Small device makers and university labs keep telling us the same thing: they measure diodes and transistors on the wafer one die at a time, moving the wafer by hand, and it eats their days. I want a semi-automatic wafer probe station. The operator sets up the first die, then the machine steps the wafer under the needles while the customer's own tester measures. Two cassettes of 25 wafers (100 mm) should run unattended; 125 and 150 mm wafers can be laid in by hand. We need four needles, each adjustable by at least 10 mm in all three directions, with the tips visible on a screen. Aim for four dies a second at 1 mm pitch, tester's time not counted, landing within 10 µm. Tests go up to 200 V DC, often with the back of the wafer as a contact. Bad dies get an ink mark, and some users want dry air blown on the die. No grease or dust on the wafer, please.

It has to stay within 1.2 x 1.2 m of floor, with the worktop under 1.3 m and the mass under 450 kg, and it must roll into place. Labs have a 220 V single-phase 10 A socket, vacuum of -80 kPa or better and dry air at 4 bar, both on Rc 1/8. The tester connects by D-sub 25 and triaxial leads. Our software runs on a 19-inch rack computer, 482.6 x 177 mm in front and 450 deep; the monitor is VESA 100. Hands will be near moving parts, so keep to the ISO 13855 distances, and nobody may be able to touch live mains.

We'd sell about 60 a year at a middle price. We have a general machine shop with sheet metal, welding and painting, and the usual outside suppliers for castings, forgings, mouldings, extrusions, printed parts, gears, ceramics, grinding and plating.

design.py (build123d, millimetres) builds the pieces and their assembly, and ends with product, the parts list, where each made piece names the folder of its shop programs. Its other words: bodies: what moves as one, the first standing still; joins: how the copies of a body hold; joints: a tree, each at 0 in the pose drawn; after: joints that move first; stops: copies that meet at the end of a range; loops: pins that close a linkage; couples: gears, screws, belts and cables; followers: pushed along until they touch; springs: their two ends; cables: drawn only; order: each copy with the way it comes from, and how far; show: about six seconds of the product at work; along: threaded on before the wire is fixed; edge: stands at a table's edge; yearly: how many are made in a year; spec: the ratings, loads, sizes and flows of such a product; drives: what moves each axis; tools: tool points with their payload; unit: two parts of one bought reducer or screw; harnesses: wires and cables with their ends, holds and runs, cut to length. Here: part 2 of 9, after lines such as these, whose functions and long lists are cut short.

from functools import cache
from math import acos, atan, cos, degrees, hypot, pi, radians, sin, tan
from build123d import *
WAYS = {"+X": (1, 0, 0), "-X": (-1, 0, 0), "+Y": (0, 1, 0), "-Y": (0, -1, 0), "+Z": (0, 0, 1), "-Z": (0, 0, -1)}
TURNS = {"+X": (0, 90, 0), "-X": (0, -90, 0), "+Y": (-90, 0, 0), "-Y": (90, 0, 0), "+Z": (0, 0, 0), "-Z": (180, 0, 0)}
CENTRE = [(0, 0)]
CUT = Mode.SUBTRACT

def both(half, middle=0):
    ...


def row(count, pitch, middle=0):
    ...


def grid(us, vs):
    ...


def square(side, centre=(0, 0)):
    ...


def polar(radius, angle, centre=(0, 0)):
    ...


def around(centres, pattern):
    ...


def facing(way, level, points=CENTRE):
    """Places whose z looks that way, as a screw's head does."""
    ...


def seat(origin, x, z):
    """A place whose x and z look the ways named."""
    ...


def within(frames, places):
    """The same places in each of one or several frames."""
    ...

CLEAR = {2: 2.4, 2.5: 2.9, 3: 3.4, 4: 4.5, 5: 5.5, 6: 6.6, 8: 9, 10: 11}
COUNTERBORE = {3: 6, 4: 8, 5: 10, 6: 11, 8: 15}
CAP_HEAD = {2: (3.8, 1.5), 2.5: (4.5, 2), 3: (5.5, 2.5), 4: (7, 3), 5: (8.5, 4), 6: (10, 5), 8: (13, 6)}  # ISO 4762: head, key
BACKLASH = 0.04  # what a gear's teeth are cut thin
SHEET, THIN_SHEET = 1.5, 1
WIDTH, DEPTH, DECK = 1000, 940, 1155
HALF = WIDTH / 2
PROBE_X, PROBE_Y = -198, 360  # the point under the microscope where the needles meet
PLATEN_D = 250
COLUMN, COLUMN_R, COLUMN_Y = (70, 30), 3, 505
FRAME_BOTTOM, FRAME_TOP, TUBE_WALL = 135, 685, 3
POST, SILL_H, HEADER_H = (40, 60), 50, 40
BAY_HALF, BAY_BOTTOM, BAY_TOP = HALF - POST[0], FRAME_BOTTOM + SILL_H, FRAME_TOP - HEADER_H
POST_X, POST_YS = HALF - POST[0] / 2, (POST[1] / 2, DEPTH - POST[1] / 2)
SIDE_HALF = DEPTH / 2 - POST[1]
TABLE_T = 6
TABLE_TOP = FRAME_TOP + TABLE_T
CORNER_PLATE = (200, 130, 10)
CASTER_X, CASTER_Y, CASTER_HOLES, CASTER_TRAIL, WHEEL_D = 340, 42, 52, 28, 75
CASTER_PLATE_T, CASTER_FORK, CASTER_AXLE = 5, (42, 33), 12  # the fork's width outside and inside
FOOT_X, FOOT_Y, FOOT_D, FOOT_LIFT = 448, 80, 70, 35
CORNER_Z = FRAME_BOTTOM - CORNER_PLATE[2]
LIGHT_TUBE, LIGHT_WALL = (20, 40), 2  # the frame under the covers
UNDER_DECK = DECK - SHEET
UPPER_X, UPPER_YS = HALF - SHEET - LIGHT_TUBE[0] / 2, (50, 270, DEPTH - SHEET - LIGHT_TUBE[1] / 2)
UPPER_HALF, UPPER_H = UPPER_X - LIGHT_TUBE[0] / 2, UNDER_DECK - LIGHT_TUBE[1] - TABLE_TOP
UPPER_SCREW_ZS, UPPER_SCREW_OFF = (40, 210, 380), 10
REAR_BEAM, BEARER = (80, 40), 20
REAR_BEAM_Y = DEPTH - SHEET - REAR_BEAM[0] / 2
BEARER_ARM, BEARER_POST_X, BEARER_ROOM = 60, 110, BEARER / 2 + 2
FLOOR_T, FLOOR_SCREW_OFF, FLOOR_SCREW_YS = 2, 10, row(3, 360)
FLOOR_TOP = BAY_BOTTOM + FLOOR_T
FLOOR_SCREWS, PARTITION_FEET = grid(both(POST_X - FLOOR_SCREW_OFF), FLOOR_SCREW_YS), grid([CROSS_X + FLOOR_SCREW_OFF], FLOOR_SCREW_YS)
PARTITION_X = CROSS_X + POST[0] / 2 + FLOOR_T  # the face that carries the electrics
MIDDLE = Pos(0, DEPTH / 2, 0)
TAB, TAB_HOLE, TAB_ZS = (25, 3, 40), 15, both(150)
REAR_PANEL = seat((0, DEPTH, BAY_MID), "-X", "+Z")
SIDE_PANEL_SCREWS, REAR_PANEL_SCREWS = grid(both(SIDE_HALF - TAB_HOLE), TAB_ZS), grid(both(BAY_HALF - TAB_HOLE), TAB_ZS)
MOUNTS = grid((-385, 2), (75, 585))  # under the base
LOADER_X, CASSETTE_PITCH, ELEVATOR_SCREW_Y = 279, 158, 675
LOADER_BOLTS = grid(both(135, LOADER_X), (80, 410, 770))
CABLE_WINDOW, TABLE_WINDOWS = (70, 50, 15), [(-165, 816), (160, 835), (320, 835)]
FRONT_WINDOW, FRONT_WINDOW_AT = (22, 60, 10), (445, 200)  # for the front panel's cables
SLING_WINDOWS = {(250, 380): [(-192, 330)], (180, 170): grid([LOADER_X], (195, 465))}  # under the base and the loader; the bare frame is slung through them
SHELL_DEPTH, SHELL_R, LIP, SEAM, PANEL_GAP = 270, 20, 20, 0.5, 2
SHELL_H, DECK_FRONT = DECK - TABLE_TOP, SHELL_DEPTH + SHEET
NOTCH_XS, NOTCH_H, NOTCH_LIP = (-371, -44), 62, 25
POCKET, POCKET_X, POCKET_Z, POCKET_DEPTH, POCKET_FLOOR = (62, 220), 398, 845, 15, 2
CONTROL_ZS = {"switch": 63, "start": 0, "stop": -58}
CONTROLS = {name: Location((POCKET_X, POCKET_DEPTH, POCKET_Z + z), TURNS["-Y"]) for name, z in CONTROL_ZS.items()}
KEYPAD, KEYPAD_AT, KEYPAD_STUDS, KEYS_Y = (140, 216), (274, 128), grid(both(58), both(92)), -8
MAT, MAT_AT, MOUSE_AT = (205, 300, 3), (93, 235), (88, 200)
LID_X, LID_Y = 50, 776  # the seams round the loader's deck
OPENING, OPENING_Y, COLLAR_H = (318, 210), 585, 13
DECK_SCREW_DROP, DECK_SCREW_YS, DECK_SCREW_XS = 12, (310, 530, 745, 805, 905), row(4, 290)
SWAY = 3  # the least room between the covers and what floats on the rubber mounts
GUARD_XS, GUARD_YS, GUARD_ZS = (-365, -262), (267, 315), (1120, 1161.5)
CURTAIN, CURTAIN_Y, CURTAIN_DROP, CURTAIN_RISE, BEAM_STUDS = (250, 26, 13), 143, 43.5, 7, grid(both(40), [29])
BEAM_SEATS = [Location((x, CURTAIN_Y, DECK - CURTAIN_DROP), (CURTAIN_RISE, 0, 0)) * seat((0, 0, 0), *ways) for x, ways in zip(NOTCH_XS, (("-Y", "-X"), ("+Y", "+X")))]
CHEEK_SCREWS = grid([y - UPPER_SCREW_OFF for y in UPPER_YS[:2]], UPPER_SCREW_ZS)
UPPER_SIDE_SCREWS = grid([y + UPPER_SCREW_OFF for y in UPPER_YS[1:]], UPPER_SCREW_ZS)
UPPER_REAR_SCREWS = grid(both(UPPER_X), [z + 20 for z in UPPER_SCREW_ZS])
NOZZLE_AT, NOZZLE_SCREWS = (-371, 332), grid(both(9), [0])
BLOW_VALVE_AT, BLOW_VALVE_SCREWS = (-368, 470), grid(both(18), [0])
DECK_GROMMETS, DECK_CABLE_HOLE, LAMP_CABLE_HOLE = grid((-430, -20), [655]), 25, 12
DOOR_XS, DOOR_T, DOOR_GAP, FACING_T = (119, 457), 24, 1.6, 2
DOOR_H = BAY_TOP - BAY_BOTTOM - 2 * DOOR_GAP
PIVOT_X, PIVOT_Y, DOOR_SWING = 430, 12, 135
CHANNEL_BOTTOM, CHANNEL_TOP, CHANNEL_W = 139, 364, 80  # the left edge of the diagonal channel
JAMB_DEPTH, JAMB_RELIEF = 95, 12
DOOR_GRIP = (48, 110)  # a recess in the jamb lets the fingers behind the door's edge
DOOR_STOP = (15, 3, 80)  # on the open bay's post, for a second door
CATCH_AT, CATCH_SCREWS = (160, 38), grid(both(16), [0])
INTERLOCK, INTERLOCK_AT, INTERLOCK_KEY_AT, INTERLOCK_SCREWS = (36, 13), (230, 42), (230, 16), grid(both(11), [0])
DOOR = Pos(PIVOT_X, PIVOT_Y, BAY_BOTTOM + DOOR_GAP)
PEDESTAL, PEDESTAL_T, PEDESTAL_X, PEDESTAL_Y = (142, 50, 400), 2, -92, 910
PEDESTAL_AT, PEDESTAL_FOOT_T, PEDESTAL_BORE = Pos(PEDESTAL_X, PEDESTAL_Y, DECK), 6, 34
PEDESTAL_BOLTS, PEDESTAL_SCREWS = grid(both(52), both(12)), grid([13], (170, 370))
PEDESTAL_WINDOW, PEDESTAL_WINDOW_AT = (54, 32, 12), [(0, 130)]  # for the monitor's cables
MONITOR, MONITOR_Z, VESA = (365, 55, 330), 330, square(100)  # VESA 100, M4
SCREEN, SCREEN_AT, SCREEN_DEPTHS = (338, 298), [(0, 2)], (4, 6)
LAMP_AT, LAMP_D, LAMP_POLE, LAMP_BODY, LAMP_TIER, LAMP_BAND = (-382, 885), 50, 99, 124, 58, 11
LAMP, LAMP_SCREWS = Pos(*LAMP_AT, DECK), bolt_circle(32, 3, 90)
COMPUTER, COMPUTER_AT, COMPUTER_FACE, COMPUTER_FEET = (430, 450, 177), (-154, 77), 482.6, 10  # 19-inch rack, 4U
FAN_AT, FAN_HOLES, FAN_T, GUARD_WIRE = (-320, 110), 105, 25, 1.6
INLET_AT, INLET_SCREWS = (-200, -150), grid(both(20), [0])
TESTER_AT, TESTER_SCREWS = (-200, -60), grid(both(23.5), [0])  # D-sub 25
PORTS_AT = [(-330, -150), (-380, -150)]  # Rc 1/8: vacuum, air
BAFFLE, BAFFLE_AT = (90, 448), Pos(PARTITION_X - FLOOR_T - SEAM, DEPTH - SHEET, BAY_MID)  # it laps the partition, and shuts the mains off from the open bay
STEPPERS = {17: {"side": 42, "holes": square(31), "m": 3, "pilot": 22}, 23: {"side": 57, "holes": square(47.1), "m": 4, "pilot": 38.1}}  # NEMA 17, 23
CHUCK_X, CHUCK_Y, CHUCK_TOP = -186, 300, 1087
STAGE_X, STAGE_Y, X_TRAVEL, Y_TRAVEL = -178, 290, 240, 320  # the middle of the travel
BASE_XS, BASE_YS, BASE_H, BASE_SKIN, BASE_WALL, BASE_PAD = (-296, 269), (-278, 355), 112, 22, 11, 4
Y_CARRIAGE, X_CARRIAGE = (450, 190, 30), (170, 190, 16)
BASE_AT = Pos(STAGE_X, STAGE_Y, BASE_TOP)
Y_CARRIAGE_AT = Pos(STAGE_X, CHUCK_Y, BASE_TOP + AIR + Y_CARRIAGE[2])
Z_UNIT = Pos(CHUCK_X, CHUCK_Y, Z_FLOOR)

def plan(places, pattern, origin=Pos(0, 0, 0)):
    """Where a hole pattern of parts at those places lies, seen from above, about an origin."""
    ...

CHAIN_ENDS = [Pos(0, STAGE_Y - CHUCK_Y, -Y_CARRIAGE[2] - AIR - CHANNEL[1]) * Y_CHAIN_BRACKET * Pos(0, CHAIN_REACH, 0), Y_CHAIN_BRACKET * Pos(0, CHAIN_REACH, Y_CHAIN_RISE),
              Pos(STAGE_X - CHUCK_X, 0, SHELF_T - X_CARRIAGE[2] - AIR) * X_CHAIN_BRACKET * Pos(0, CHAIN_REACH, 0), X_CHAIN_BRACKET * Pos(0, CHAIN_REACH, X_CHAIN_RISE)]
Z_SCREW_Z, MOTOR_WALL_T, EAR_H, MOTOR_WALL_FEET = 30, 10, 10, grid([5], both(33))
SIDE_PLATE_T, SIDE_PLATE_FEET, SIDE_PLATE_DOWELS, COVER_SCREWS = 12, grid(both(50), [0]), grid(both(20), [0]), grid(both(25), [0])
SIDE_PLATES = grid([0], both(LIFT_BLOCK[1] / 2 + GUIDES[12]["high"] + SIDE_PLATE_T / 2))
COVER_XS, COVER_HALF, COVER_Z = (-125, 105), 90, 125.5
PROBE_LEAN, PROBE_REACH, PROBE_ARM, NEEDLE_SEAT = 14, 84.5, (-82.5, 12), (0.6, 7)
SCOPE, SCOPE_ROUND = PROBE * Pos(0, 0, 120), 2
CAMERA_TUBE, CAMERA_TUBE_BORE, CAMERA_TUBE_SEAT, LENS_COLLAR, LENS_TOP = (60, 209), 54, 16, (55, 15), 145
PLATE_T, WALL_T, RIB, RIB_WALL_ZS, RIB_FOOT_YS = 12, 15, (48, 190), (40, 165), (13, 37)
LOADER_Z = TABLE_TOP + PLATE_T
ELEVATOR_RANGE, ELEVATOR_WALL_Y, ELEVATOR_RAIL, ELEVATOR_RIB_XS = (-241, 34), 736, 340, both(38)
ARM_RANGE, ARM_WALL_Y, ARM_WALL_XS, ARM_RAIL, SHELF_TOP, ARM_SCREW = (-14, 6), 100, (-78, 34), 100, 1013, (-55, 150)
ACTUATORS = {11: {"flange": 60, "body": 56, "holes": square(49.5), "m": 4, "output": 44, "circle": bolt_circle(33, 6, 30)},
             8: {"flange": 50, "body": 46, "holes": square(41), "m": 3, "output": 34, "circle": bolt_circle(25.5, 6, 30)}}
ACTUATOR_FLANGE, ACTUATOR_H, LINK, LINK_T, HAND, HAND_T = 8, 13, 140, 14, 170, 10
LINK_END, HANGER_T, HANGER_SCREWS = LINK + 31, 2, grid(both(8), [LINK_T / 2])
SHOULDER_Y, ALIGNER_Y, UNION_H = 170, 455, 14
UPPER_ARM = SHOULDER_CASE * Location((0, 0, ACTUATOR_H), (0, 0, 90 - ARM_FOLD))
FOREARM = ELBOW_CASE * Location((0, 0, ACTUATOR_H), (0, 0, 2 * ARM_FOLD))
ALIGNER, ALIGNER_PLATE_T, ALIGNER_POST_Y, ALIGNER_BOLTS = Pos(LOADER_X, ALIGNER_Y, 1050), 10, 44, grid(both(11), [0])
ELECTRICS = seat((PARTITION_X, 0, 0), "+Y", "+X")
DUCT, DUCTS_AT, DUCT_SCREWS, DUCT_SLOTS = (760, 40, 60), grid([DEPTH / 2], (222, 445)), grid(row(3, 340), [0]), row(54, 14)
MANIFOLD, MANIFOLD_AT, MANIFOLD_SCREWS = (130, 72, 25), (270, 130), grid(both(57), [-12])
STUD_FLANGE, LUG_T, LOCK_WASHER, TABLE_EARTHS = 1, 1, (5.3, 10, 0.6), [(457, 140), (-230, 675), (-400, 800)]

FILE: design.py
# ---- Sockets, cable risers and tie mounts; a socket's z is the way its plug comes out, a mount's x the way the cables run
SOCKETS = {"USB-A": (12.6, 5.2, 12), "USB-C": (8.6, 2.8, 6.5), "HDMI": (14.2, 4.8, 9), "pluggable 3.81 4": (16.4, 11.4, 6), "pluggable 3.81 6": (24, 11.4, 6),
           "JST GH 2": (4, 4.5, 3), "JST GH 6": (9, 4.5, 3), "pluggable 3.81 8": (31.7, 11.4, 6),
           "pluggable 5.08 2": (10.6, 15.4, 8), "pluggable 5.08 3": (15.7, 15.4, 8), "pluggable 5.08 12": (61.4, 15.4, 8),
           "C14": (25.4, 17.4, 17), "RJ45": (11.9, 6.9, 13), "D-sub 37": (55.5, 7.8, 6)}
BLOW_SOCKET = seat((-4, 13, 38), "+X", "+Y")
JOINT_SOCKETS = [seat((17, 0, -40), "+Y", "-Z"), seat((-ACTUATORS[8]["flange"] / 2, 0, 5), "+Y", "-X")]
COMPUTER_PLACE, MONITOR_PLACE = Pos(*COMPUTER_AT, FLOOR_TOP + COMPUTER_FEET), PEDESTAL_AT * Pos(0, -PEDESTAL[1] / 2, MONITOR_Z)
MOUSE_PLACE, ADAPTER_PLACE, CAMERA_PLACE = Location((*MOUSE_AT, DECK + MAT[2]), (0, 0, 8)), Pos(-443, 128, FLOOR_TOP), SCOPE * Pos(0, 0, LENS_TOP)
USB_SOCKETS, VIDEO_SOCKET = facing("+Y", COMPUTER[1], grid(row(3, 30), [130])), Location((-30, COMPUTER[1], 80), TURNS["+Y"])
DIMMER_USB, DIMMER_SOCKET = Pos(0, 0, 25) * USB_SOCKETS[0], seat((-6, 37.5, 17), "+Z", "+Y")  # on the computer, and on the light adapter
MONITOR_SOCKET, CAMERA_SOCKET, LIGHT_SOCKET = Location((75, -18, -78), TURNS["-Z"]), Location((0, 14.5, 21), TURNS["+Y"]), Location((0, 19, 120), TURNS["+Y"])
PLUG_HOLE, PLUG_HOLE_ZS = 20, (LIGHT_SOCKET.position.Z, LENS_TOP + CAMERA_SOCKET.position.Z)  # in the camera tube
COMPUTER_INLET, MONITOR_INLET = Location((165, COMPUTER[1] - 2, 75), TURNS["+Y"]), Location((42, -18, MONITOR_SOCKET.position.Z), TURNS["-Z"])
CARD_SOCKET, BUS_SOCKET = (seat((x, COMPUTER[1] - 2, 85), "+Z", "+Y") for x in (-109.7, -150.3))
TESTER_PLACE, PORT_MOUTHS = REAR_PANEL * facing("-Y", 0, [TESTER_AT])[0], within(REAR_PANEL, facing("+Y", 20, PORTS_AT))
INLET_PLACE, INLET_DEPTH, FAN_PLACE = REAR_PANEL * facing("-Y", 0, [INLET_AT])[0], 28, REAR_PANEL * facing("+Y", SHEET, [FAN_AT])[0]
CONTACT_BLOCKS, CONTACT_DEPTH = within([CONTROLS["start"], CONTROLS["stop"]], Pos(0, 0, -POCKET_FLOOR)), 45
LEAD_HOLE, KEYPAD_SOCKET = PROBE_ARM[1] - 2.5, Location((-30, KEYS_Y + 75, -9), TURNS["+Y"])
TEST_SOCKETS = grid(row(5, 30, -305), [330])  # three-lug triaxial: two needles, the chuck, two needles
TIE_MOUNT, TIE_PITCH = (20, 1.5, 5), 140
SHIELD_BACK, UNDER_BEAM = STAGE_Y + BASE_YS[1] + SHEET, UNDER_DECK - REAR_BEAM[1]
RISER, RISER_T, RISER_SCREWS, RISER_SLOT, RISER_BARS, BAR_PITCH = (100, 28), 2, grid(both(25), [18]), (8, 24, 3), 4, 20
RISER_ROWS = row(6, TIE_PITCH / 2, (FRAME_TOP - FLOOR_TOP) / 2)
RISERS = [Pos(TABLE_WINDOWS[0][0], 850, FLOOR_TOP), Location((250, 828, FLOOR_TOP), (0, 0, -90))]  # behind the computer, and facing the interface board
UPPER_RISER = RISERS[0] * Pos(0, 0, TABLE_TOP - FLOOR_TOP)


def lane(host, place, count=1, pitch=TIE_PITCH):
    """Places for ties on a copy, in a row along the first one's x."""
    return {"host": host, "pitch": pitch, "places": [place * Pos(k * pitch, 0, 0) for k in range(count)]}


def on_floor(x, y, way, *spacing):
    return lane("Floor-1", seat((x, y, FLOOR_TOP), way, "+Z"), *spacing)


def on_table(x, y, way, *spacing):
    return lane("Table plate-1", seat((x, y, TABLE_TOP), way, "+Z"), *spacing)


def under_table(x, y, way, *spacing):
    return lane("Table plate-1", seat((x, y, FRAME_TOP), way, "-Z"), *spacing)


def on_shield(x, z, way, *spacing):
    return lane("Light shield-1", seat((x, SHIELD_BACK, z), way, "+Y"), *spacing)


def down_riser(k, face, bar, top_row, count=1):
    """Ties down one bar of a riser, at every second row of its slots; the third riser is the upper one."""
    host, place = ("Upper cable riser-1", UPPER_RISER) if k == 3 else (f"Cable riser-{k}", RISERS[k - 1])
    y, way = {"front": (0, "-Y"), "back": (RISER_T, "+Y")}[face]
    return lane(host, place * seat((row(RISER_BARS, BAR_PITCH)[bar - 1], y, RISER_ROWS[top_row - 1]), "-Z", way), count)


RISER_TIES = {
    "light riser": down_riser(1, "front", 1, 6, 3), "usb riser": down_riser(1, "front", 2, 6, 2),
    "video riser": down_riser(1, "front", 3, 6, 3), "cord riser": down_riser(1, "front", 4, 6, 3),
    "blow riser": down_riser(2, "front", 1, 6), "deck riser": down_riser(2, "front", 2, 6), "valve riser": down_riser(2, "front", 3, 3, 2),
    "elevator riser": down_riser(2, "front", 4, 5), "card riser": down_riser(2, "front", 4, 3),
    "air riser": down_riser(2, "back", 1, 5, 2), "loader hose riser": down_riser(2, "back", 3, 5, 3), "stage hose riser": down_riser(2, "back", 4, 5, 3),
    "tower riser": down_riser(3, "back", 1, 5, 3), "video upper": down_riser(3, "front", 3, 3, 2), "cord upper": down_riser(3, "front", 4, 3, 2),
}
TIE_MOUNTS = {
    # Stage
    "cover": lane("Stage cover-1", Z_UNIT * Pos(0, 77, COVER_Z + SHEET)),
    "z unit": lane("Z side plate-2", Z_UNIT * seat((-25, SIDE_PLATES[1][1] + SIDE_PLATE_T / 2, 90), "+X", "+Y")),
    "z motor": lane("Z motor-1", Z_UNIT * seat((-109, 0, Z_SCREW_Z + STEPPERS[17]["side"] / 2), "+Y", "+Z")),
    "y coil": lane("Y carriage-1", Y_CARRIAGE_AT * seat((-115, Y_CARRIAGE[1] / 2, -19), "+X", "+Y")),
    "y rear": lane("Y carriage-1", Y_CARRIAGE_AT * seat((40, Y_CARRIAGE[1] / 2, -10), "-X", "+Y"), 2, 80),
    "base front": lane("Base-1", BASE_AT * seat((-110, -60, -BASE_PAD), "+Y", "+Z")),
    "base": lane("Base-1", BASE_AT * seat((-110, 130, -BASE_PAD), "+Y", "+Z"), 2, 100),
    "trough": lane("Base-1", CHAIN_ENDS[0] * Pos(130, 0, 0), 2, 130),
    "chuck lead": on_shield(-350, 910, "+Z"),
    "stage": on_table(-270, 715, "+X", 3, 125),
    "stage drop": lane("Partition-1", seat((PARTITION_X, 862, 618), "-Z", "+X")),
    "stage duct": lane("Cable duct-2", ELECTRICS * Pos(830, DUCTS_AT[1][1] - 8, 2)),
    "stage hose": on_table(100, 880, "+X", 2, 110),
    "stage floor": on_floor(262, 705, "-Y", 4, 120),
    # Loader
    "forearm": lane("Forearm-1", FOREARM * Pos(78, 0, LINK_T)),
    "hanger": lane("Cable hanger-1", UPPER_ARM * seat((LINK_END, 0, -88), "+Z", "-X")),
    "arm wall": lane("Arm wall-1", seat((LOADER_X + 20, ARM_WALL_Y, 770), "+Z", "+Y")),
    "arm foot": lane("Loader plate-1", Location((190, 200, LOADER_Z), (0, 0, 145))),
    "post front": lane("Aligner post-1", seat((LOADER_X, ALIGNER_Y + ALIGNER_POST_Y - 10, 890), "-Z", "-Y"), 2, 110),
    "post back": lane("Aligner post-1", seat((LOADER_X, ALIGNER_Y + ALIGNER_POST_Y + 10, 960), "-Z", "+Y"), 3, 90),
    "post foot": lane("Loader plate-1", seat((195, 490, LOADER_Z), "-X", "+Z")),
    "elevator wall": lane("Elevator wall-1", seat((LOADER_X, ELEVATOR_WALL_Y + WALL_T, 1010), "-Z", "+Y"), 3, 110),
    "loader": on_table(110, 300, "+Y", 4, 130),
    "loader drop": lane("Partition-1", seat((PARTITION_X, 838, 618), "-Z", "+X")),
    "loader duct": lane("Cable duct-2", ELECTRICS * Pos(780, DUCTS_AT[1][1] + 8, 2)),
    "loader hose": on_table(235, 812, "+X"),
    "loader floor": on_floor(294, 705, "-Y", 4, 120),
    # Vacuum set
    "valve floor": on_floor(228, 345, "+Y", 4, 120),
    "supply floor": on_floor(435, 230, "+Y", 5, 130),
    # Front panel
    "shell": lane("Front shell-1", seat((-312, SHEET, 1040), "+X", "+Y"), 7, 114),
    "shell drop": lane("Front shell-1", seat((FRONT_WINDOW_AT[0], SHEET, 980), "-Z", "+Y"), 3, 100),
    "panel table": on_table(FRONT_WINDOW_AT[0], 100, "+Y"),
    "panel under": under_table(370, 320, "-X", 2),
    "interlock": under_table(PARTITION_X + 30, 175, "+Y", 2, 105),
    "relay": under_table(PARTITION_X + 30, 385, "+Y"),
    "switch under": under_table(PARTITION_X + 30, 480, "+Y", 2, 95),
    "gauge under": under_table(PARTITION_X + 55, 245, "-Y", 2, 110),
    "gauge drop": lane("Partition-1", seat((PARTITION_X, 76, 615), "-Z", "+X"), 3),
    # Cords and the computer's cables
    "cord duct": lane("Cable duct-2", ELECTRICS * Pos(570, DUCTS_AT[1][1], 2)),
    "cord window": lane("Partition-1", seat((PARTITION_X - FLOOR_T, 770, 350), "+Y", "-X")),
    "cord floor": on_floor(-20, 820, "-X", 3),
    "cord side": on_floor(-410, 730, "-Y", 4),
    "cord pedestal": lane("Pedestal-1", PEDESTAL_AT * seat((-22, PEDESTAL_T - PEDESTAL[1] / 2, 70), "-Z", "+Y")),
    "pedestal": lane("Pedestal-1", PEDESTAL_AT * seat((0, PEDESTAL_T - PEDESTAL[1] / 2, 70), "-Z", "+Y")),
    "card floor": on_floor(-160, 700, "+X", 2),
    "bus floor": on_floor(-160, 645, "+X", 2),
    # Deck cables
    "left scope": lane("Focus slide-1", SCOPE * seat((-22, 85, 15), "-Z", "-X")),
    "left deck": lane("Probe deck-1", Location((-405, 565, DECK), (0, 0, 120))),
    "left drop": on_shield(DECK_GROMMETS[0][0], 1080, "-Z", 2),
    "left lane": on_table(-340, 760, "+X", 3),
    "air lane": on_table(90, 902, "+X", 2),
    "light floor": on_floor(-320, 850, "-X"),
    "light side": on_floor(ADAPTER_PLACE.position.X, 730, "-Y", 4),
    "right scope": lane("Focus slide-1", SCOPE * seat((22, 85, 15), "-Z", "+X")),
    "right deck": lane("Probe deck-1", seat((-28, 435, DECK), "+Y", "+Z"), 2),
    "keypad lane": lane("Loader deck-1", seat((103, 340, UNDER_DECK), "+Y", "-Z"), 3),
    "right drop": on_shield(DECK_GROMMETS[1][0], 1080, "-Z", 3, 120),
    "test lane": on_shield(-120, 1010, "-X"),
    "right lane": on_table(-20, 850, "+Y"),
    "tower beam": lane("Rear beam-1", seat((-290, 885, UNDER_BEAM), "+X", "-Z")),
    "tower lane": on_table(-70, 924, "+X"),
    "deck lane": on_table(70, 924, "+X"),
}
CHAIN, CHAIN_BORE, CHAIN_R, CHAIN_PITCH, ANCHOR = (27, 26), 21, 40, 21, (24, 22)
Y_CHAIN, X_CHAIN = ((straight, straight + off) for straight, off in ((176, CHUCK_Y - STAGE_Y), (136, STAGE_X - CHUCK_X)))  # lower and upper run
CHAIN_SEATS = [place * Rot(0, 0, turn) for place, turn in zip(CHAIN_ENDS, (180, 180, 0, 0))]  # x looks toward the bend


# ---- Features, each used inside a BuildPart

def raise_sketch(sketch, axis, span, mode):
    low, high = sorted(span)
    plane = {"X": Plane.YZ.offset(low), "Y": Plane.XZ.offset(-low), "Z": Plane.XY.offset(low)}[axis]
    extrude(plane * sketch, amount=high - low, dir=WAYS["+" + axis], mode=mode)


def outline_of(corners):
    """A sketch through corners (u, v) or (u, v, radius)."""
    with BuildSketch(mode=Mode.PRIVATE) as sketch:
        Polygon(*[c[:2] for c in corners], align=None)
        for u, v, radius in (c for c in corners if len(c) == 3):
            fillet(sketch.vertices().sort_by_distance((u, v, 0))[0], radius)
    return sketch.sketch


def prism(axis, span, corners, mode=Mode.ADD):
    raise_sketch(outline_of(corners), axis, span, mode)


def pads(size, axis, span, points=CENTRE, r=0, mode=Mode.ADD):
    """Rectangles with corner radius r, centred on the points and extruded."""
    with BuildSketch(mode=Mode.PRIVATE) as sketch:
        with Locations(*points):
            RectangleRounded(*size, r) if r else Rectangle(*size)
    raise_sketch(sketch.sketch, axis, span, mode)


def block(xs, ys, zs, r=0, axis="Z", mode=Mode.ADD):
    """A box between limits; its edges along the axis have radius r."""
    span, us, vs = {"X": (xs, ys, zs), "Y": (ys, xs, zs), "Z": (zs, xs, ys)}[axis]
    pads((abs(us[1] - us[0]), abs(vs[1] - vs[0])), axis, span, [(sum(us) / 2, sum(vs) / 2)], r, mode)


def boss(d, axis, span, points=CENTRE, mode=Mode.ADD):
    with BuildSketch(mode=Mode.PRIVATE) as sketch:
        with Locations(*points):
            Circle(d / 2)
    raise_sketch(sketch.sketch, axis, span, mode)


def drill(d, axis, span, points=CENTRE):
    boss(d, axis, span, points, CUT)


def counterbore(m, axis, span, points, depth=None):
    """Holes for cap screws whose heads sink in at the first end of the span."""
    drill(CLEAR[m], axis, span, points)
    drill(COUNTERBORE[m], axis, (span[0], span[0] + (depth or m + 0.5) * (1 if span[1] > span[0] else -1)), points)


def window(size, axis, span, points=CENTRE):
    """Openings of a width, a height and a corner radius."""
    pads(size[:2], axis, span, points, size[2], CUT)


def hexagon(flats, span, mode=Mode.ADD):
    with BuildSketch(mode=Mode.PRIVATE) as sketch:
        RegularPolygon(flats / 2, 6, major_radius=False)
    raise_sketch(sketch.sketch, "Z", span, mode)


def slant_drill(d, depth, places):
    """Holes that run from each place down its own z."""
    with Locations(*places):
        Cylinder(d / 2, depth, align=(Align.CENTER, Align.CENTER, Align.MAX), mode=CUT)


def turned(profile, mode=Mode.ADD):
    """A profile of corners (radius, z) revolved about z."""
    revolve(Plane.XZ * outline_of(profile), Axis.Z, mode=mode)


def box_tube(size, wall, axis, span):
    pads(size, axis, span, r=wall + 1)
    pads((size[0] - 2 * wall, size[1] - 2 * wall), axis, span, r=1, mode=CUT)


def folded(axis, span, path, t=SHEET):
    """Sheet that lies to the right of a path of square bends; a third number at a corner is its inside radius."""
    ways = [((b[0] - a[0]) / hypot(b[0] - a[0], b[1] - a[1]), (b[1] - a[1]) / hypot(b[0] - a[0], b[1] - a[1])) for a, b in zip(path, path[1:])]
    face, back = [], []
    for corner, before, after in zip(path, [(0, 0), *ways], [*ways, (0, 0)]):
        u, v, inside = (*corner, t)[:3]
        turn = round(before[0] * after[1] - before[1] * after[0])
        face_radius, back_radius = {-1: ([inside + t], [inside]), 0: ([], []), 1: ([inside], [inside + t])}[turn]
        face.append((u, v, *face_radius))
        back.append((u + t * (before[1] + after[1]), v - t * (before[0] + after[0]), *back_radius))
    prism(axis, span, face + back[::-1])


def gear_teeth(module, teeth, span, start=0):
    """An involute spur gear about z, 20 degrees, with a tooth at the start angle."""
    pitch_r, pressure = module * teeth / 2, radians(20)
    base, root, tip = pitch_r * cos(pressure), pitch_r - 1.25 * module, pitch_r + module
    foot = max(base, root)

    def half(radius):
        roll = acos(min(base / radius, 1))
        return degrees((pi * module / 2 - BACKLASH) / (2 * pitch_r) + tan(pressure) - pressure - tan(roll) + roll)

    edges = []
    for angle in (start + 360 * i / teeth for i in range(teeth)):
        for side in (-1, 1):
            edges.append(Edge.make_three_point_arc(*[polar(r, angle + side * half(r)) for r in (foot, pitch_r, tip)]))
            if foot > root:
                edges.append(Edge.make_line(*[polar(r, angle + side * half(foot)) for r in (root, foot)]))
        edges.append(Edge.make_three_point_arc(*[polar(tip, angle + side * half(tip)) for side in (-1, 0, 1)]))
        edges.append(Edge.make_three_point_arc(*[polar(root, angle + a) for a in (half(foot), 180 / teeth, 360 / teeth - half(foot))]))
    raise_sketch(Face(Wire.combine(edges, tol=1e-5)[0]), "Z", span, Mode.ADD)


def copies(piece, places):
    return [place * piece for place in places]


# ---- Standard parts

@cache
def make_cap_screw(m, length):
    head, key = CAP_HEAD[m]
    with BuildPart() as screw:
        turned([(0, -length), (0.38 * m, -length), (m / 2, 0.12 * m - length), (m / 2, 0), (head / 2, 0), (head / 2, 0.9 * m), (0.45 * head, m), (0, m)])
        hexagon(key, (0.45 * m, m), CUT)
    return screw.part


@cache
def make_button_screw(m, length):
    with BuildPart() as screw:
        turned([(0, -length), (0.38 * m, -length), (m / 2, 0.12 * m - length), (m / 2, 0), (0.95 * m, 0), (0.95 * m, 0.08 * m), (0.86 * m, 0.22 * m),
                (0.39 * m, 0.55 * m), (0, 0.55 * m)])
        hexagon(0.62 * m, (0.2 * m, m), CUT)
    return screw.part


@cache
def make_set_screw(m, length):
    with BuildPart() as screw:
        turned([(0, -length), (0.38 * m, -length), (m / 2, 0.12 * m - length), (m / 2, 0), (0, 0)])
        hexagon(m / 2, (-0.39 * length, 0), CUT)
    return screw.part


@cache
def make_nut(m, flats, height):
    with BuildPart() as nut:
        hexagon(flats, (0, height))
        drill(m, "Z", (0, height))
    return nut.part


@cache
def make_ring(bore, outside, height):
    """A washer, a bearing's ring or a coil spring."""
    with BuildPart() as ring:
        boss(outside, "Z", (0, height))
        drill(bore, "Z", (0, height))
    return ring.part


def make_o_ring(bore, cord):
    with BuildPart() as ring:
        Torus((bore + cord) / 2, cord / 2)
    return ring.part


@cache
def make_pin(d, length):
    """A dowel, a stud or a disc magnet."""
    with BuildPart() as pin:
        boss(d, "Z", (0, length))
        chamfer(pin.edges().filter_by(GeomType.CIRCLE), 0.2)
    return pin.part


# ---- Frame

def make_post():
    with BuildPart() as post:
        box_tube(POST, TUBE_WALL, "Z", (0, FRAME_TOP - FRAME_BOTTOM))
        drill(4, "Y", (0, POST[1]), [(0, 100)])  # vent
    return post.part


def make_sill():
    with BuildPart() as sill:
        box_tube((POST[1], SILL_H), TUBE_WALL, "X", both(BAY_HALF))
        drill(9, "Z", (0, SILL_H), [(-62, 0)])
        drill(5, "Z", (0, SILL_H), [(PIVOT_X, PIVOT_Y - POST_YS[0])])
    return sill.part


def make_header():
    with BuildPart() as header:
        box_tube((POST[1], HEADER_H), TUBE_WALL, "X", both(BAY_HALF))
        drill(5, "Z", (-HEADER_H, 0), [(PIVOT_X, PIVOT_Y - POST_YS[0])])
        drill(3, "Z", (-HEADER_H, 0), around([(CATCH_AT[0], CATCH_AT[1] - POST_YS[0])], CATCH_SCREWS))
        drill(4, "Z", (-HEADER_H, 0), around([(INTERLOCK_AT[0], INTERLOCK_AT[1] - POST_YS[0])], INTERLOCK_SCREWS))
    return header.part


def make_side_sill():
    with BuildPart() as sill:
        box_tube((POST[0], SILL_H), TUBE_WALL, "Y", both(SIDE_HALF))
        drill(4, "Z", (0, SILL_H), grid([FLOOR_SCREW_OFF], FLOOR_SCREW_YS))
    return sill.part


def make_side_rail():
    with BuildPart() as rail:
        box_tube((POST[0], HEADER_H), TUBE_WALL, "Y", both(SIDE_HALF))
        drill(4, "Z", (-HEADER_H, 0), grid([FLOOR_SCREW_OFF], FLOOR_SCREW_YS))
    return rail.part


def make_corner_plate():
    length, width, thick = CORNER_PLATE
    with BuildPart() as plate:
        prism("Z", both(thick / 2), [(0, 0, 4), (length, 0, 8), (length, width, 20), (0, width, 4)])
        drill(6, "Z", both(thick), square(CASTER_HOLES, (HALF - CASTER_X, CASTER_Y)))
        drill(16, "Z", both(thick), [(HALF - FOOT_X, FOOT_Y)])
    return plate.part


def make_panel_tab():
    leg, wall, length = TAB
    with BuildPart() as tab:
        prism("Z", both(length / 2), [(0, 0), (leg, 0), (leg, wall), (wall, wall), (wall, leg), (0, leg)])
        drill(4, "Y", (0, wall), [(TAB_HOLE, 0)])
    return tab.part


def make_door_jamb():
    high = (BAY_TOP - BAY_BOTTOM) / 2
    half = [(PANEL_GAP, high), (POST[1], high), (POST[1], high - JAMB_RELIEF, 2), (JAMB_DEPTH, high - JAMB_RELIEF, 3)]
    with BuildPart() as jamb:
        prism("X", (-FLOOR_T, 0), half + [(y, -z, *rest) for y, z, *rest in half[::-1]])
        pads((2 * DOOR_GRIP[0], DOOR_GRIP[1]), "X", (-FLOOR_T, 0), [(0, high / 2)], r=10, mode=CUT)
    return jamb.part


def make_door_stop():
    with BuildPart() as door_stop:
        pads(DOOR_STOP[:2], "Z", (-DOOR_STOP[2], 0))
    return door_stop.part


def make_table_plate():
    through = (-TABLE_T, 0)
    with BuildPart() as plate:
        block(both(HALF - SHEET), (SHEET, DEPTH - SHEET), through, r=3)
        drill(8, "Z", through, MOUNTS)
        drill(6, "Z", through, LOADER_BOLTS)
        drill(5, "Z", through, TABLE_EARTHS)
        drill(CLEAR[4], "Z", through, plan(RISERS[0], RISER_SCREWS))
        drill(4, "Z", through, plan(RISERS[1], RISER_SCREWS))
        pads((70, 70), "Z", through, grid(both(CASSETTE_PITCH / 2, LOADER_X), [ELEVATOR_SCREW_Y]), r=6, mode=CUT)
        window(CABLE_WINDOW, "Z", through, TABLE_WINDOWS)
        window(FRONT_WINDOW, "Z", through, [FRONT_WINDOW_AT])
        for size, places in SLING_WINDOWS.items():
            window((*size, 30), "Z", through, places)
    return plate.part


def make_upper_post():
    with BuildPart() as post:
        box_tube(LIGHT_TUBE, LIGHT_WALL, "Z", (0, UPPER_H))
        drill(4, "X", both(LIGHT_TUBE[0]), grid(both(UPPER_SCREW_OFF), UPPER_SCREW_ZS))
        drill(4, "Y", (0, LIGHT_TUBE[1]), [(0, z) for x, z in UPPER_REAR_SCREWS if x > 0])
    return post.part


def make_top_rail():
    with BuildPart() as rail:
        box_tube(LIGHT_TUBE, LIGHT_WALL, "Y", (UPPER_YS[0] - LIGHT_TUBE[1] / 2, DEPTH - SHEET))
        drill(4, "X", both(LIGHT_TUBE[0]), grid(DECK_SCREW_YS, [LIGHT_TUBE[1] / 2 + SHEET - DECK_SCREW_DROP]))
    return rail.part


def make_rear_beam():
    top, pedestal, lamp = (0, REAR_BEAM[1]), [(PEDESTAL_X, PEDESTAL_Y - REAR_BEAM_Y)], [(LAMP_AT[0], LAMP_AT[1] - REAR_BEAM_Y)]
    with BuildPart() as beam:
        box_tube(REAR_BEAM, TUBE_WALL, "X", both(UPPER_HALF))
        drill(5, "Z", top, around(pedestal, PEDESTAL_BOLTS))
        drill(4, "Z", top, around(lamp, LAMP_SCREWS))
        drill(4, "Z", (-REAR_BEAM[1], 0), plan(UPPER_RISER, RISER_SCREWS, Pos(0, REAR_BEAM_Y, 0)))
        drill(PEDESTAL_BORE, "Z", both(REAR_BEAM[1]), pedestal)
        drill(LAMP_CABLE_HOLE, "Z", both(REAR_BEAM[1]), lamp)
        drill(4, "Y", (0, REAR_BEAM[0]), grid(DECK_SCREW_XS, [REAR_BEAM[1] / 2 + SHEET - DECK_SCREW_DROP]))
    return beam.part


def make_deck_rail():
    with BuildPart() as rail:
        box_tube(LIGHT_TUBE[::-1], LIGHT_WALL, "X", both(UPPER_HALF))
        drill(4, "Z", (-LIGHT_TUBE[0], 0))  # vent
    return rail.part


def make_deck_bearer():
    with BuildPart() as bearer:
        box_tube((BEARER, BEARER), LIGHT_WALL, "Y", (UPPER_YS[0] - BEARER / 2 - LID_Y, -LIGHT_TUBE[1] / 2))
    return bearer.part


def make_bearer_arm():
    with BuildPart() as arm:
        box_tube((BEARER, BEARER), LIGHT_WALL, "X", both(BEARER_ARM / 2))
    return arm.part


def make_bearer_post():
    with BuildPart() as post:
        box_tube(LIGHT_TUBE, LIGHT_WALL, "Z", (0, UNDER_DECK - BEARER - TABLE_TOP))
    return post.part


def make_floor():
    with BuildPart() as floor:
        block(both(POST_X - 2), both(SIDE_HALF - PANEL_GAP), (0, FLOOR_T), r=3)
        drill(CLEAR[4], "Z", (0, FLOOR_T), FLOOR_SCREWS + PARTITION_FEET)
        drill(4, "Z", (0, FLOOR_T), around([(MANIFOLD_AT[0], MANIFOLD_AT[1] - DEPTH / 2)], MANIFOLD_SCREWS) + plan(RISERS, RISER_SCREWS, MIDDLE))
        pads((5, 120), "Z", (0, FLOOR_T), grid(row(8, 16, 220), [-200]), r=2.4, mode=CUT)  # air inlet under the drives
    return floor.part


def make_caster_plate():
    with BuildPart() as plate:
        pads((68, 68), "Z", (CORNER_Z - CASTER_PLATE_T, CORNER_Z), r=7)
        turned([(0, 102), (9, 102), (9, 105.9), (6, 105.9), (6, 110), (25, 110, 3), (25, CORNER_Z - CASTER_PLATE_T), (0, CORNER_Z - CASTER_PLATE_T)])
        drill(CLEAR[6], "Z", (CORNER_Z - CASTER_PLATE_T, CORNER_Z), square(CASTER_HOLES))
    return plate.part


def make_caster_fork():
    axle, (outside, inside) = [(CASTER_TRAIL, WHEEL_D / 2)], (wide / 2 for wide in CASTER_FORK)
    with BuildPart() as fork:
        prism("Y", both(outside), [(-28, 110), (-28, 88, 10), (24, 16, 12), (45, 36, 12), (36, 88, 20), (30, 110)])
        block((-30, 60), both(inside), (0, 106), mode=CUT)
        drill(12.2, "Z", (106, 110))
        prism("Y", both(inside), [(18, 92), (60, 88, 10), (82, 72, 6), (98, 78), (99, 75), (81, 68, 8), (59, 85, 8), (18, 89)])  # brake pedal
        boss(CASTER_AXLE, "Y", both(outside), axle)
        for side in (-1, 1):
            boss(18, "Y", (side * outside, side * (outside + 5)), axle)
    return fork.part


def make_caster_hub():
    bore = CASTER_AXLE / 2 + 0.05
    with BuildPart() as hub:
        turned([(bore, -16.3), (16, -16.3), (16, -10), (23, -10), (25, -15), (27, -15), (27, 15), (25, 15), (23, 10), (16, 10), (16, 16.3), (bore, 16.3)])
    return hub.part


def make_caster_tyre():
    with BuildPart() as tyre:
        turned([(27, -15), (WHEEL_D / 2, -15, 5), (WHEEL_D / 2, 15, 5), (27, 15)])
    return tyre.part


def make_levelling_foot():
    with BuildPart() as foot:
        turned([(0, 7), (FOOT_D / 2 - 2, 7), (FOOT_D / 2 - 2, 12, 3), (13, 24), (8, 24), (8, 145), (0, 145)])
        hexagon(22, (24, 34))
    return foot.part


def make_foot_pad():
    with BuildPart() as pad:
        turned([(0, 0), (FOOT_D / 2, 0, 1), (FOOT_D / 2, 7, 1.5), (0, 7)])
    return pad.part


# ---- Covers

def lower_panel(half, screws):
    """A shallow channel that fills a side of the lower frame; its face is y = 0."""
    high = (BAY_TOP - BAY_BOTTOM) / 2 - PANEL_GAP
    folded("X", both(half - PANEL_GAP), [(18, -high), (0, -high), (0, high), (18, high)])
    drill(CLEAR[5], "Y", (0, SHEET), screws)


def make_lower_side_panel():
    with BuildPart() as panel:
        lower_panel(SIDE_HALF, SIDE_PANEL_SCREWS)
    return panel.part


def make_lower_rear_panel():
    through = (0, SHEET)
    with BuildPart() as panel:
        lower_panel(BAY_HALF, REAR_PANEL_SCREWS)
        pads((44, 5), "Y", through, around([FAN_AT], grid(both(24), row(10, 9))), r=2.4, mode=CUT)
        pads((80, 5), "Y", through, grid(row(3, 95, 155), row(5, 16, -110)), r=2.4, mode=CUT)
        drill(CLEAR[4], "Y", through, square(FAN_HOLES, FAN_AT))
        pads((28, 48), "Y", through, [INLET_AT], r=2, mode=CUT)
        pads((42, 12), "Y", through, [TESTER_AT], r=2, mode=CUT)
        drill(3, "Y", through, around([INLET_AT], INLET_SCREWS) + around([TESTER_AT], TESTER_SCREWS))
        drill(14.5, "Y", through, PORTS_AT)
    return panel.part


def make_bay_baffle():
    deep, high = BAFFLE
    with BuildPart() as baffle:
        folded("Z", both(high / 2), [(-LIP, 0), (0, 0), (0, -deep)])
    return baffle.part


def make_upper_side_panel():
    with BuildPart() as panel:
        block(both(SHEET / 2), (SHELL_DEPTH + SEAM, DEPTH), (0, SHELL_H - LIP - SEAM), r=1, axis="X")
        drill(CLEAR[5], "X", both(SHEET), UPPER_SIDE_SCREWS)
    return panel.part

def make_upper_rear_panel():
    with BuildPart() as panel:
        block(both(HALF - SHEET - SEAM), (-SHEET, 0), (0, SHELL_H - LIP - SEAM), r=1, axis="Y")
        drill(CLEAR[5], "Y", (-SHEET, 0), UPPER_REAR_SCREWS)
        drill(13, "Y", (-SHEET, 0), TEST_SOCKETS)
    return panel.part


def make_front_shell():
    skin = [(LIP, 0), (0, 0), (0, SHELL_H, SHELL_R - SHEET), (SHELL_DEPTH, SHELL_H)]
    top, ledge_half = (SHELL_H - SHEET, SHELL_H), UPPER_HALF - 2
    with BuildPart() as shell:
        folded("X", both(ledge_half), skin + [(SHELL_DEPTH, SHELL_H - LIP), (SHELL_DEPTH + 15, SHELL_H - LIP)])  # the decks stand on its ledge
        for side in (-1, 1):
            folded("X", (side * ledge_half, side * (HALF - SHEET)), skin)
            block((side * ledge_half, side * (ledge_half + SHEET)), (SHELL_DEPTH - 4, SHELL_DEPTH), top, mode=CUT)  # bend relief
        block(NOTCH_XS, (0, SHELL_DEPTH + LIP), (SHELL_H - NOTCH_H - SHEET, SHELL_H), mode=CUT)
        block(both(BEARER_ROOM, LID_X), (SHELL_DEPTH - 4, SHELL_DEPTH + LIP), (SHELL_H - 2 * LIP, SHELL_H), mode=CUT)  # for the bearer
        pads(POCKET, "Y", (0, SHEET), [(POCKET_X, POCKET_Z - TABLE_TOP)], r=10, mode=CUT)
        pads((92, 152), "Z", top, [(KEYPAD_AT[0], KEYPAD_AT[1] + KEYS_Y)], r=3, mode=CUT)
        drill(CLEAR[3], "Z", top, around([KEYPAD_AT], KEYPAD_STUDS))
    return shell.part


def make_shell_cheek():
    with BuildPart() as cheek:
        prism("X", both(SHEET / 2), [(0, 0, 2 * SHEET), (SHELL_DEPTH, 0), (SHELL_DEPTH, SHELL_H), (0, SHELL_H, SHELL_R)])
        drill(CLEAR[5], "X", both(SHEET), CHEEK_SCREWS)
    return cheek.part


def make_notch_lip():
    with BuildPart() as lip:
        prism("X", both(SHEET / 2), [(0, -NOTCH_H), (LIP, -NOTCH_H), (LIP, -NOTCH_LIP, 3), (SHELL_DEPTH, -NOTCH_LIP, 2), (SHELL_DEPTH, 0), (0, 0, SHELL_R)])
        drill(3, "X", both(SHEET), [(p.position.Y, p.position.Z - DECK) for p in within(BEAM_SEATS[0], facing("+Z", 0, BEAM_STUDS))])
    return lip.part


def make_notch_sill():
    with BuildPart() as sill:
        block(both((NOTCH_XS[1] - NOTCH_XS[0]) / 2), (0, LIP), (-SHEET, 0))
    return sill.part


def make_switch_pocket():
    back = POCKET_DEPTH + POCKET_FLOOR
    with BuildPart() as pocket:
        pads((POCKET[0] + 6, POCKET[1] + 6), "Y", (SHEET, back), r=13)
        pads(POCKET, "Y", (0, POCKET_DEPTH), r=10, mode=CUT)
        pads((31, 31), "Y", (0, back), [(0, CONTROL_ZS["switch"])], r=2, mode=CUT)
        drill(22.3, "Y", (0, back), grid([0], (CONTROL_ZS["start"], CONTROL_ZS["stop"])))  # IEC 60947-5-1, 22 mm
    return pocket.part


def deck_side(side, ys):
    """A deck's outer flange, screwed to the top rail."""
    folded("Y", ys, [(side * HALF, -LIP), (side * HALF, 0), (side * (HALF - LIP), 0)][::-side])
    drill(CLEAR[5], "X", (side * HALF, side * (HALF - SHEET)), [(y, -DECK_SCREW_DROP) for y in DECK_SCREW_YS if ys[0] < y < ys[1]])


def deck_front(xs):
    """A deck's front flange, which stands on the shell's ledge."""
    folded("X", xs, [(DECK_FRONT, -LIP), (DECK_FRONT, 0), (DECK_FRONT + LIP, 0)])


def make_probe_deck():
    bend, through = 2 * SHEET, (-SHEET, 0)
    side, front, rear = HALF - bend, DECK_FRONT + bend, DEPTH - bend
    with BuildPart() as deck:
        prism("Z", through, [(-side, front), (LID_X - SEAM, front), (LID_X - SEAM, LID_Y + SEAM), (side, LID_Y + SEAM), (side, rear), (-side, rear)])
        block((GUARD_XS[0] - SWAY, PROBE_X), (SHELL_DEPTH, GUARD_YS[1] - 2), through, mode=CUT)
        deck_side(-1, (front, rear))
        deck_side(1, (LID_Y + SEAM, rear))
        deck_front((2 - UPPER_HALF, GUARD_XS[0] - SWAY))
        deck_front((PROBE_X + 96, LID_X - BEARER_ROOM))
        drill(PLATEN_D + 2 * SWAY, "Z", through, [(PROBE_X, PROBE_Y)])
        folded("X", both(UPPER_HALF - 2), [(DEPTH - LIP, 0), (DEPTH, 0), (DEPTH, -LIP)])
        drill(CLEAR[5], "Y", (DEPTH - SHEET, DEPTH), grid(DECK_SCREW_XS, [-DECK_SCREW_DROP]))
        block(both(COLUMN[0] / 2 + SWAY, PROBE_X), (PROBE_Y, COLUMN_Y + COLUMN[1] / 2 + SWAY), through, r=2, mode=CUT)
        drill(CLEAR[6], "Z", through, around([(PEDESTAL_X, PEDESTAL_Y)], PEDESTAL_BOLTS) + around([LAMP_AT], LAMP_SCREWS))
        drill(DECK_CABLE_HOLE, "Z", through, DECK_GROMMETS)
        drill(PEDESTAL_BORE, "Z", through, [(PEDESTAL_X, PEDESTAL_Y)])
        drill(12, "Z", through, [LAMP_AT])
        drill(CLEAR[4], "Z", through, around([NOZZLE_AT], NOZZLE_SCREWS) + around([BLOW_VALVE_AT], BLOW_VALVE_SCREWS))
    return deck.part


def make_loader_deck():
    xs, ys = (LID_X + SEAM, HALF - 2 * SHEET), (DECK_FRONT + 2 * SHEET, LID_Y - SEAM)
    with BuildPart() as deck:
        block(xs, ys, (-SHEET, 0))
        deck_side(1, ys)
        deck_front((LID_X + BEARER_ROOM, UPPER_HALF - 2))
        pads(OPENING, "Z", (-SHEET, 0), [(LOADER_X, OPENING_Y)], r=SHEET, mode=CUT)
    return deck.part


def make_opening_collar():
    x, y = OPENING[0] / 2, OPENING[1] / 2
    with BuildPart() as collar:
        folded("Z", (-COLLAR_H, 0), [(x, SEAM / 2), (x, y), (-x, y), (-x, SEAM / 2)])
    return collar.part


def make_grommet(hole, panel):
    r = hole / 2
    with BuildPart() as grommet:
        turned([(r - 2.5, -panel - 2), (r - 0.2, -panel - 2), (r + 0.8, -panel), (r, -panel), (r, 0), (r + 3.5, 0), (r + 3.5, 2.5, 2), (r - 2.5, 2.5, 2)])
    return grommet.part


def make_window_grommet(size, panel):
    def ring(grow, span, mode=Mode.ADD):
        pads((size[0] + 2 * grow, size[1] + 2 * grow), "Z", span, r=size[2] + grow, mode=mode)

    with BuildPart() as grommet:
        ring(3, (0, 1.5))
        ring(0, (-panel, 0))
        ring(0.7, (-panel - 1.5, -panel))
        ring(-2, (-panel - 1.5, 1.5), CUT)
    return grommet.part


def make_door_pan():
    left, right = (x - PIVOT_X for x in DOOR_XS)
    front, back, bend = FACING_T - PIVOT_Y, DOOR_T - PIVOT_Y, 2 * SHEET
    with BuildPart() as pan:
        folded("Z", (bend, DOOR_H - bend), [(right, back), (right, front), (left, front), (left, back)])
        folded("X", (left + bend, right - bend), [(back, 0), (front, 0), (front, DOOR_H), (back, DOOR_H)])
        drill(6.3, "Z", (0, DOOR_H))
        drill(3, "Z", (DOOR_H - SHEET, DOOR_H), plan(Pos(*INTERLOCK_KEY_AT, 0), INTERLOCK_SCREWS, DOOR))
    return pan.part


def door_facing(edge, bottom, top):
    prism("Y", (-PIVOT_Y, FACING_T - PIVOT_Y), [(x - PIVOT_X, z) for x, z in ((edge, 0), (bottom, 0), (top, DOOR_H), (edge, DOOR_H))])


def make_left_door_facing():
    with BuildPart() as plate:
        door_facing(DOOR_XS[0], CHANNEL_BOTTOM, CHANNEL_TOP)
    return plate.part


def make_right_door_facing():
    with BuildPart() as plate:
        door_facing(DOOR_XS[1], CHANNEL_BOTTOM + CHANNEL_W, CHANNEL_TOP + CHANNEL_W)
    return plate.part


def make_door_pivot():
    with BuildPart() as screw:
        turned([(0, -7), (2.5, -7), (2.5, 0), (3, 0), (3, 3.3), (5, 3.3), (5, 7.3), (0, 7.3)])
        hexagon(3, (4.8, 7.3), CUT)
    return screw.part


# ---- What stands on the deck, in the front and in the bay

def make_pedestal():
    x, y, high = PEDESTAL[0] / 2, PEDESTAL[1] / 2, PEDESTAL[2]
    with BuildPart() as pedestal:
        folded("Z", (0, high - 2 * PEDESTAL_T), [(x, y), (x, -y), (-x, -y), (-x, y)], PEDESTAL_T)
        folded("X", both(x - 2 * PEDESTAL_T), [(-y, high - LIP), (-y, high), (y, high)], PEDESTAL_T)
        drill(CLEAR[4], "Y", (-y, 0), around([(0, MONITOR_Z)], VESA))
        drill(CLEAR[4], "X", both(x), PEDESTAL_SCREWS)
    return pedestal.part


def make_pedestal_foot():
    x, y = PEDESTAL[0] / 2 - PEDESTAL_T, PEDESTAL[1] / 2
    with BuildPart() as foot:
        block(both(x), (PEDESTAL_T - y, y), (0, PEDESTAL_FOOT_T), r=3)
        drill(CLEAR[5], "Z", (0, PEDESTAL_FOOT_T), PEDESTAL_BOLTS)
        drill(PEDESTAL_BORE, "Z", (0, PEDESTAL_FOOT_T))
    return foot.part


def make_pedestal_back():
    x, y = PEDESTAL[0] / 2 - PEDESTAL_T, PEDESTAL[1] / 2
    with BuildPart() as back:
        folded("Z", (15, PEDESTAL[2] - 2 * PEDESTAL_T), [(-x, y - LIP), (-x, y), (x, y), (x, y - LIP)], PEDESTAL_T)
        drill(4, "X", both(x), PEDESTAL_SCREWS)
        window(PEDESTAL_WINDOW, "Y", (y - PEDESTAL_T, y), PEDESTAL_WINDOW_AT)
    return back.part


def make_monitor():
    wide, deep, high = MONITOR
    with BuildPart() as monitor:
        with BuildSketch(Plane.XZ):
            RectangleRounded(220, 190, 20)
        with BuildSketch(Plane.XZ.offset(deep - 22)):
            RectangleRounded(wide - 50, high - 60, 20)
        loft()
        pads((wide, high), "Y", (-deep, 22 - deep), r=7)
        fillet(monitor.faces().sort_by(Axis.Y)[0].edges(), 2)
        pads(SCREEN, "Y", (-deep, SCREEN_DEPTHS[1] - deep), SCREEN_AT, mode=CUT)
        boss(5, "Y", (-deep - 0.8, -deep), grid([wide / 2 - 7], row(5, 15, -108)))
        drill(4, "Y", (-10, 0), VESA)
        block((20, 110), (22 - deep, 0), (-high / 2, MONITOR_SOCKET.position.Z), mode=CUT)  # the sockets' recess
        sockets("HDMI", [MONITOR_SOCKET])
        appliance_inlet(MONITOR_INLET)
    return monitor.part


def make_monitor_screen():
    with BuildPart() as screen:
        pads(SCREEN, "Y", [y - MONITOR[1] for y in SCREEN_DEPTHS], SCREEN_AT)
    return screen.part


def make_lamp_pole():
    with BuildPart() as pole:
        turned([(4, 0), (22, 0), (22, 4), (9, 4), (8, 12), (5, 12), (5, LAMP_POLE), (4, LAMP_POLE)])
        drill(CLEAR[4], "Z", (0, 4), LAMP_SCREWS)
    return pole.part


def make_lamp_body():
    r = LAMP_D / 2
    with BuildPart() as body:
        turned([(0, 0), (r, 0, 3), (r, 22), (r - 0.6, 22.5), (r, 23), (r, LAMP_BODY), (0, LAMP_BODY)])
        pads((14, 2), "Y", (-r, 3 - r), grid([0], row(6, 5, 88)), mode=CUT)  # the buzzer's slots
    return body.part


@cache
def make_lamp_lens():
    r = LAMP_D / 2
    ribs = [corner for z in row(3, LAMP_TIER / 4, LAMP_TIER / 2) for corner in ((r, z - 0.8), (r - 0.6, z), (r, z + 0.8))]
    with BuildPart() as lens:
        turned([(0, 0), (r, 0), *ribs, (r, LAMP_TIER), (0, LAMP_TIER)])
    return lens.part


def make_lamp_cap():
    with BuildPart() as cap:
        turned([(0, 0), (LAMP_D / 2, 0), (LAMP_D / 2, 17, 7), (0, 17)])
    return cap.part


def make_computer():
    wide, deep, high = COMPUTER
    with BuildPart() as case:
        block(both(wide / 2), (0, deep), (0, high - 1))
        block(both(wide / 2 + 1), (0, 26), (0, high))
        block(both(COMPUTER_FACE / 2), (0, 3), (0, high), r=2, axis="Y")
        pads((9, 7), "Y", (0, 3), grid(both(233.5), both(50.8, high / 2)), r=3, mode=CUT)
        for x in both(221):
            prism("X", both(6.5, x), [(0, 8), (-22, 12, 8), (-42, high / 2, 200), (-22, high - 12, 8), (0, high - 8),
                                      (0, high - 24), (-14, high - 26, 4), (-30, high / 2, 180), (-14, 26, 4), (0, 24)])
        pads((114, 11), "Y", (0, 5), grid([-123], row(6, 18, 98)), r=1, mode=CUT)  # air inlet
        pads((1.5, 103), "Y", (1, 5), grid(row(13, 8, -123), [98]))  # its grille
        pads((0.8, high), "Y", (0, 0.8), grid(both(wide / 2 - 3), [high / 2]), mode=CUT)  # the rack ears' seams
        pads((0.8, 140), "Y", (0, 0.8), [(-199, 100)], mode=CUT)  # the filter door's seam
        boss(5, "Y", (-1.5, 0), [(-205, 48)])  # its screw
        pads((6, 13), "Y", (0, 8), grid(both(4.5, -7), [108]), mode=CUT)  # front USB sockets
        pads((150, 44), "Y", (0, 2), [(116, 134)], mode=CUT)  # drive bay
        pads((147, 41), "Y", (0.3, 2), [(116, 134)])
        pads((15, 21), "Y", (-3, 0), [(-7, 62)], r=1.5)  # power switch
        boss(10, "Y", (-2, 0), [(-7, 94)])
        boss(5, "Y", (-1.5, 0), grid([-7], (124, 141)))
        boss(10, "Y", (-7, 0), [(-190, 158)])  # the filter's thumb screw
        boss(28, "Z", (-COMPUTER_FEET, 0), grid(both(185), (45, deep - 45)))
        pads((150, 86), "Y", (deep - 2, deep), [(130, 60)], mode=CUT)  # power supply
        pads((13, 100), "Y", (deep - 2, deep), grid(row(7, 20.3, -130), [85]), mode=CUT)  # card slots
        sockets("USB-A", [*USB_SOCKETS, DIMMER_USB])
        sockets("HDMI", [VIDEO_SOCKET])
        sockets("D-sub 37", [CARD_SOCKET])
        sockets("RJ45", [BUS_SOCKET])
        appliance_inlet(COMPUTER_INLET)
    return case.part


def make_light_adapter():
    with BuildPart() as adapter:
        pads((30, 75), "Z", (0, 26), r=6)
        fillet(adapter.faces().sort_by(Axis.Z)[-1].edges(), 3)
        pads((8, 56), "Z", (25, 26), r=2, mode=CUT)
        pads((7, 10), "Z", (25, 28), r=1.5)  # the dimmer's slider
        sockets("USB-C", [DIMMER_SOCKET])
    return adapter.part
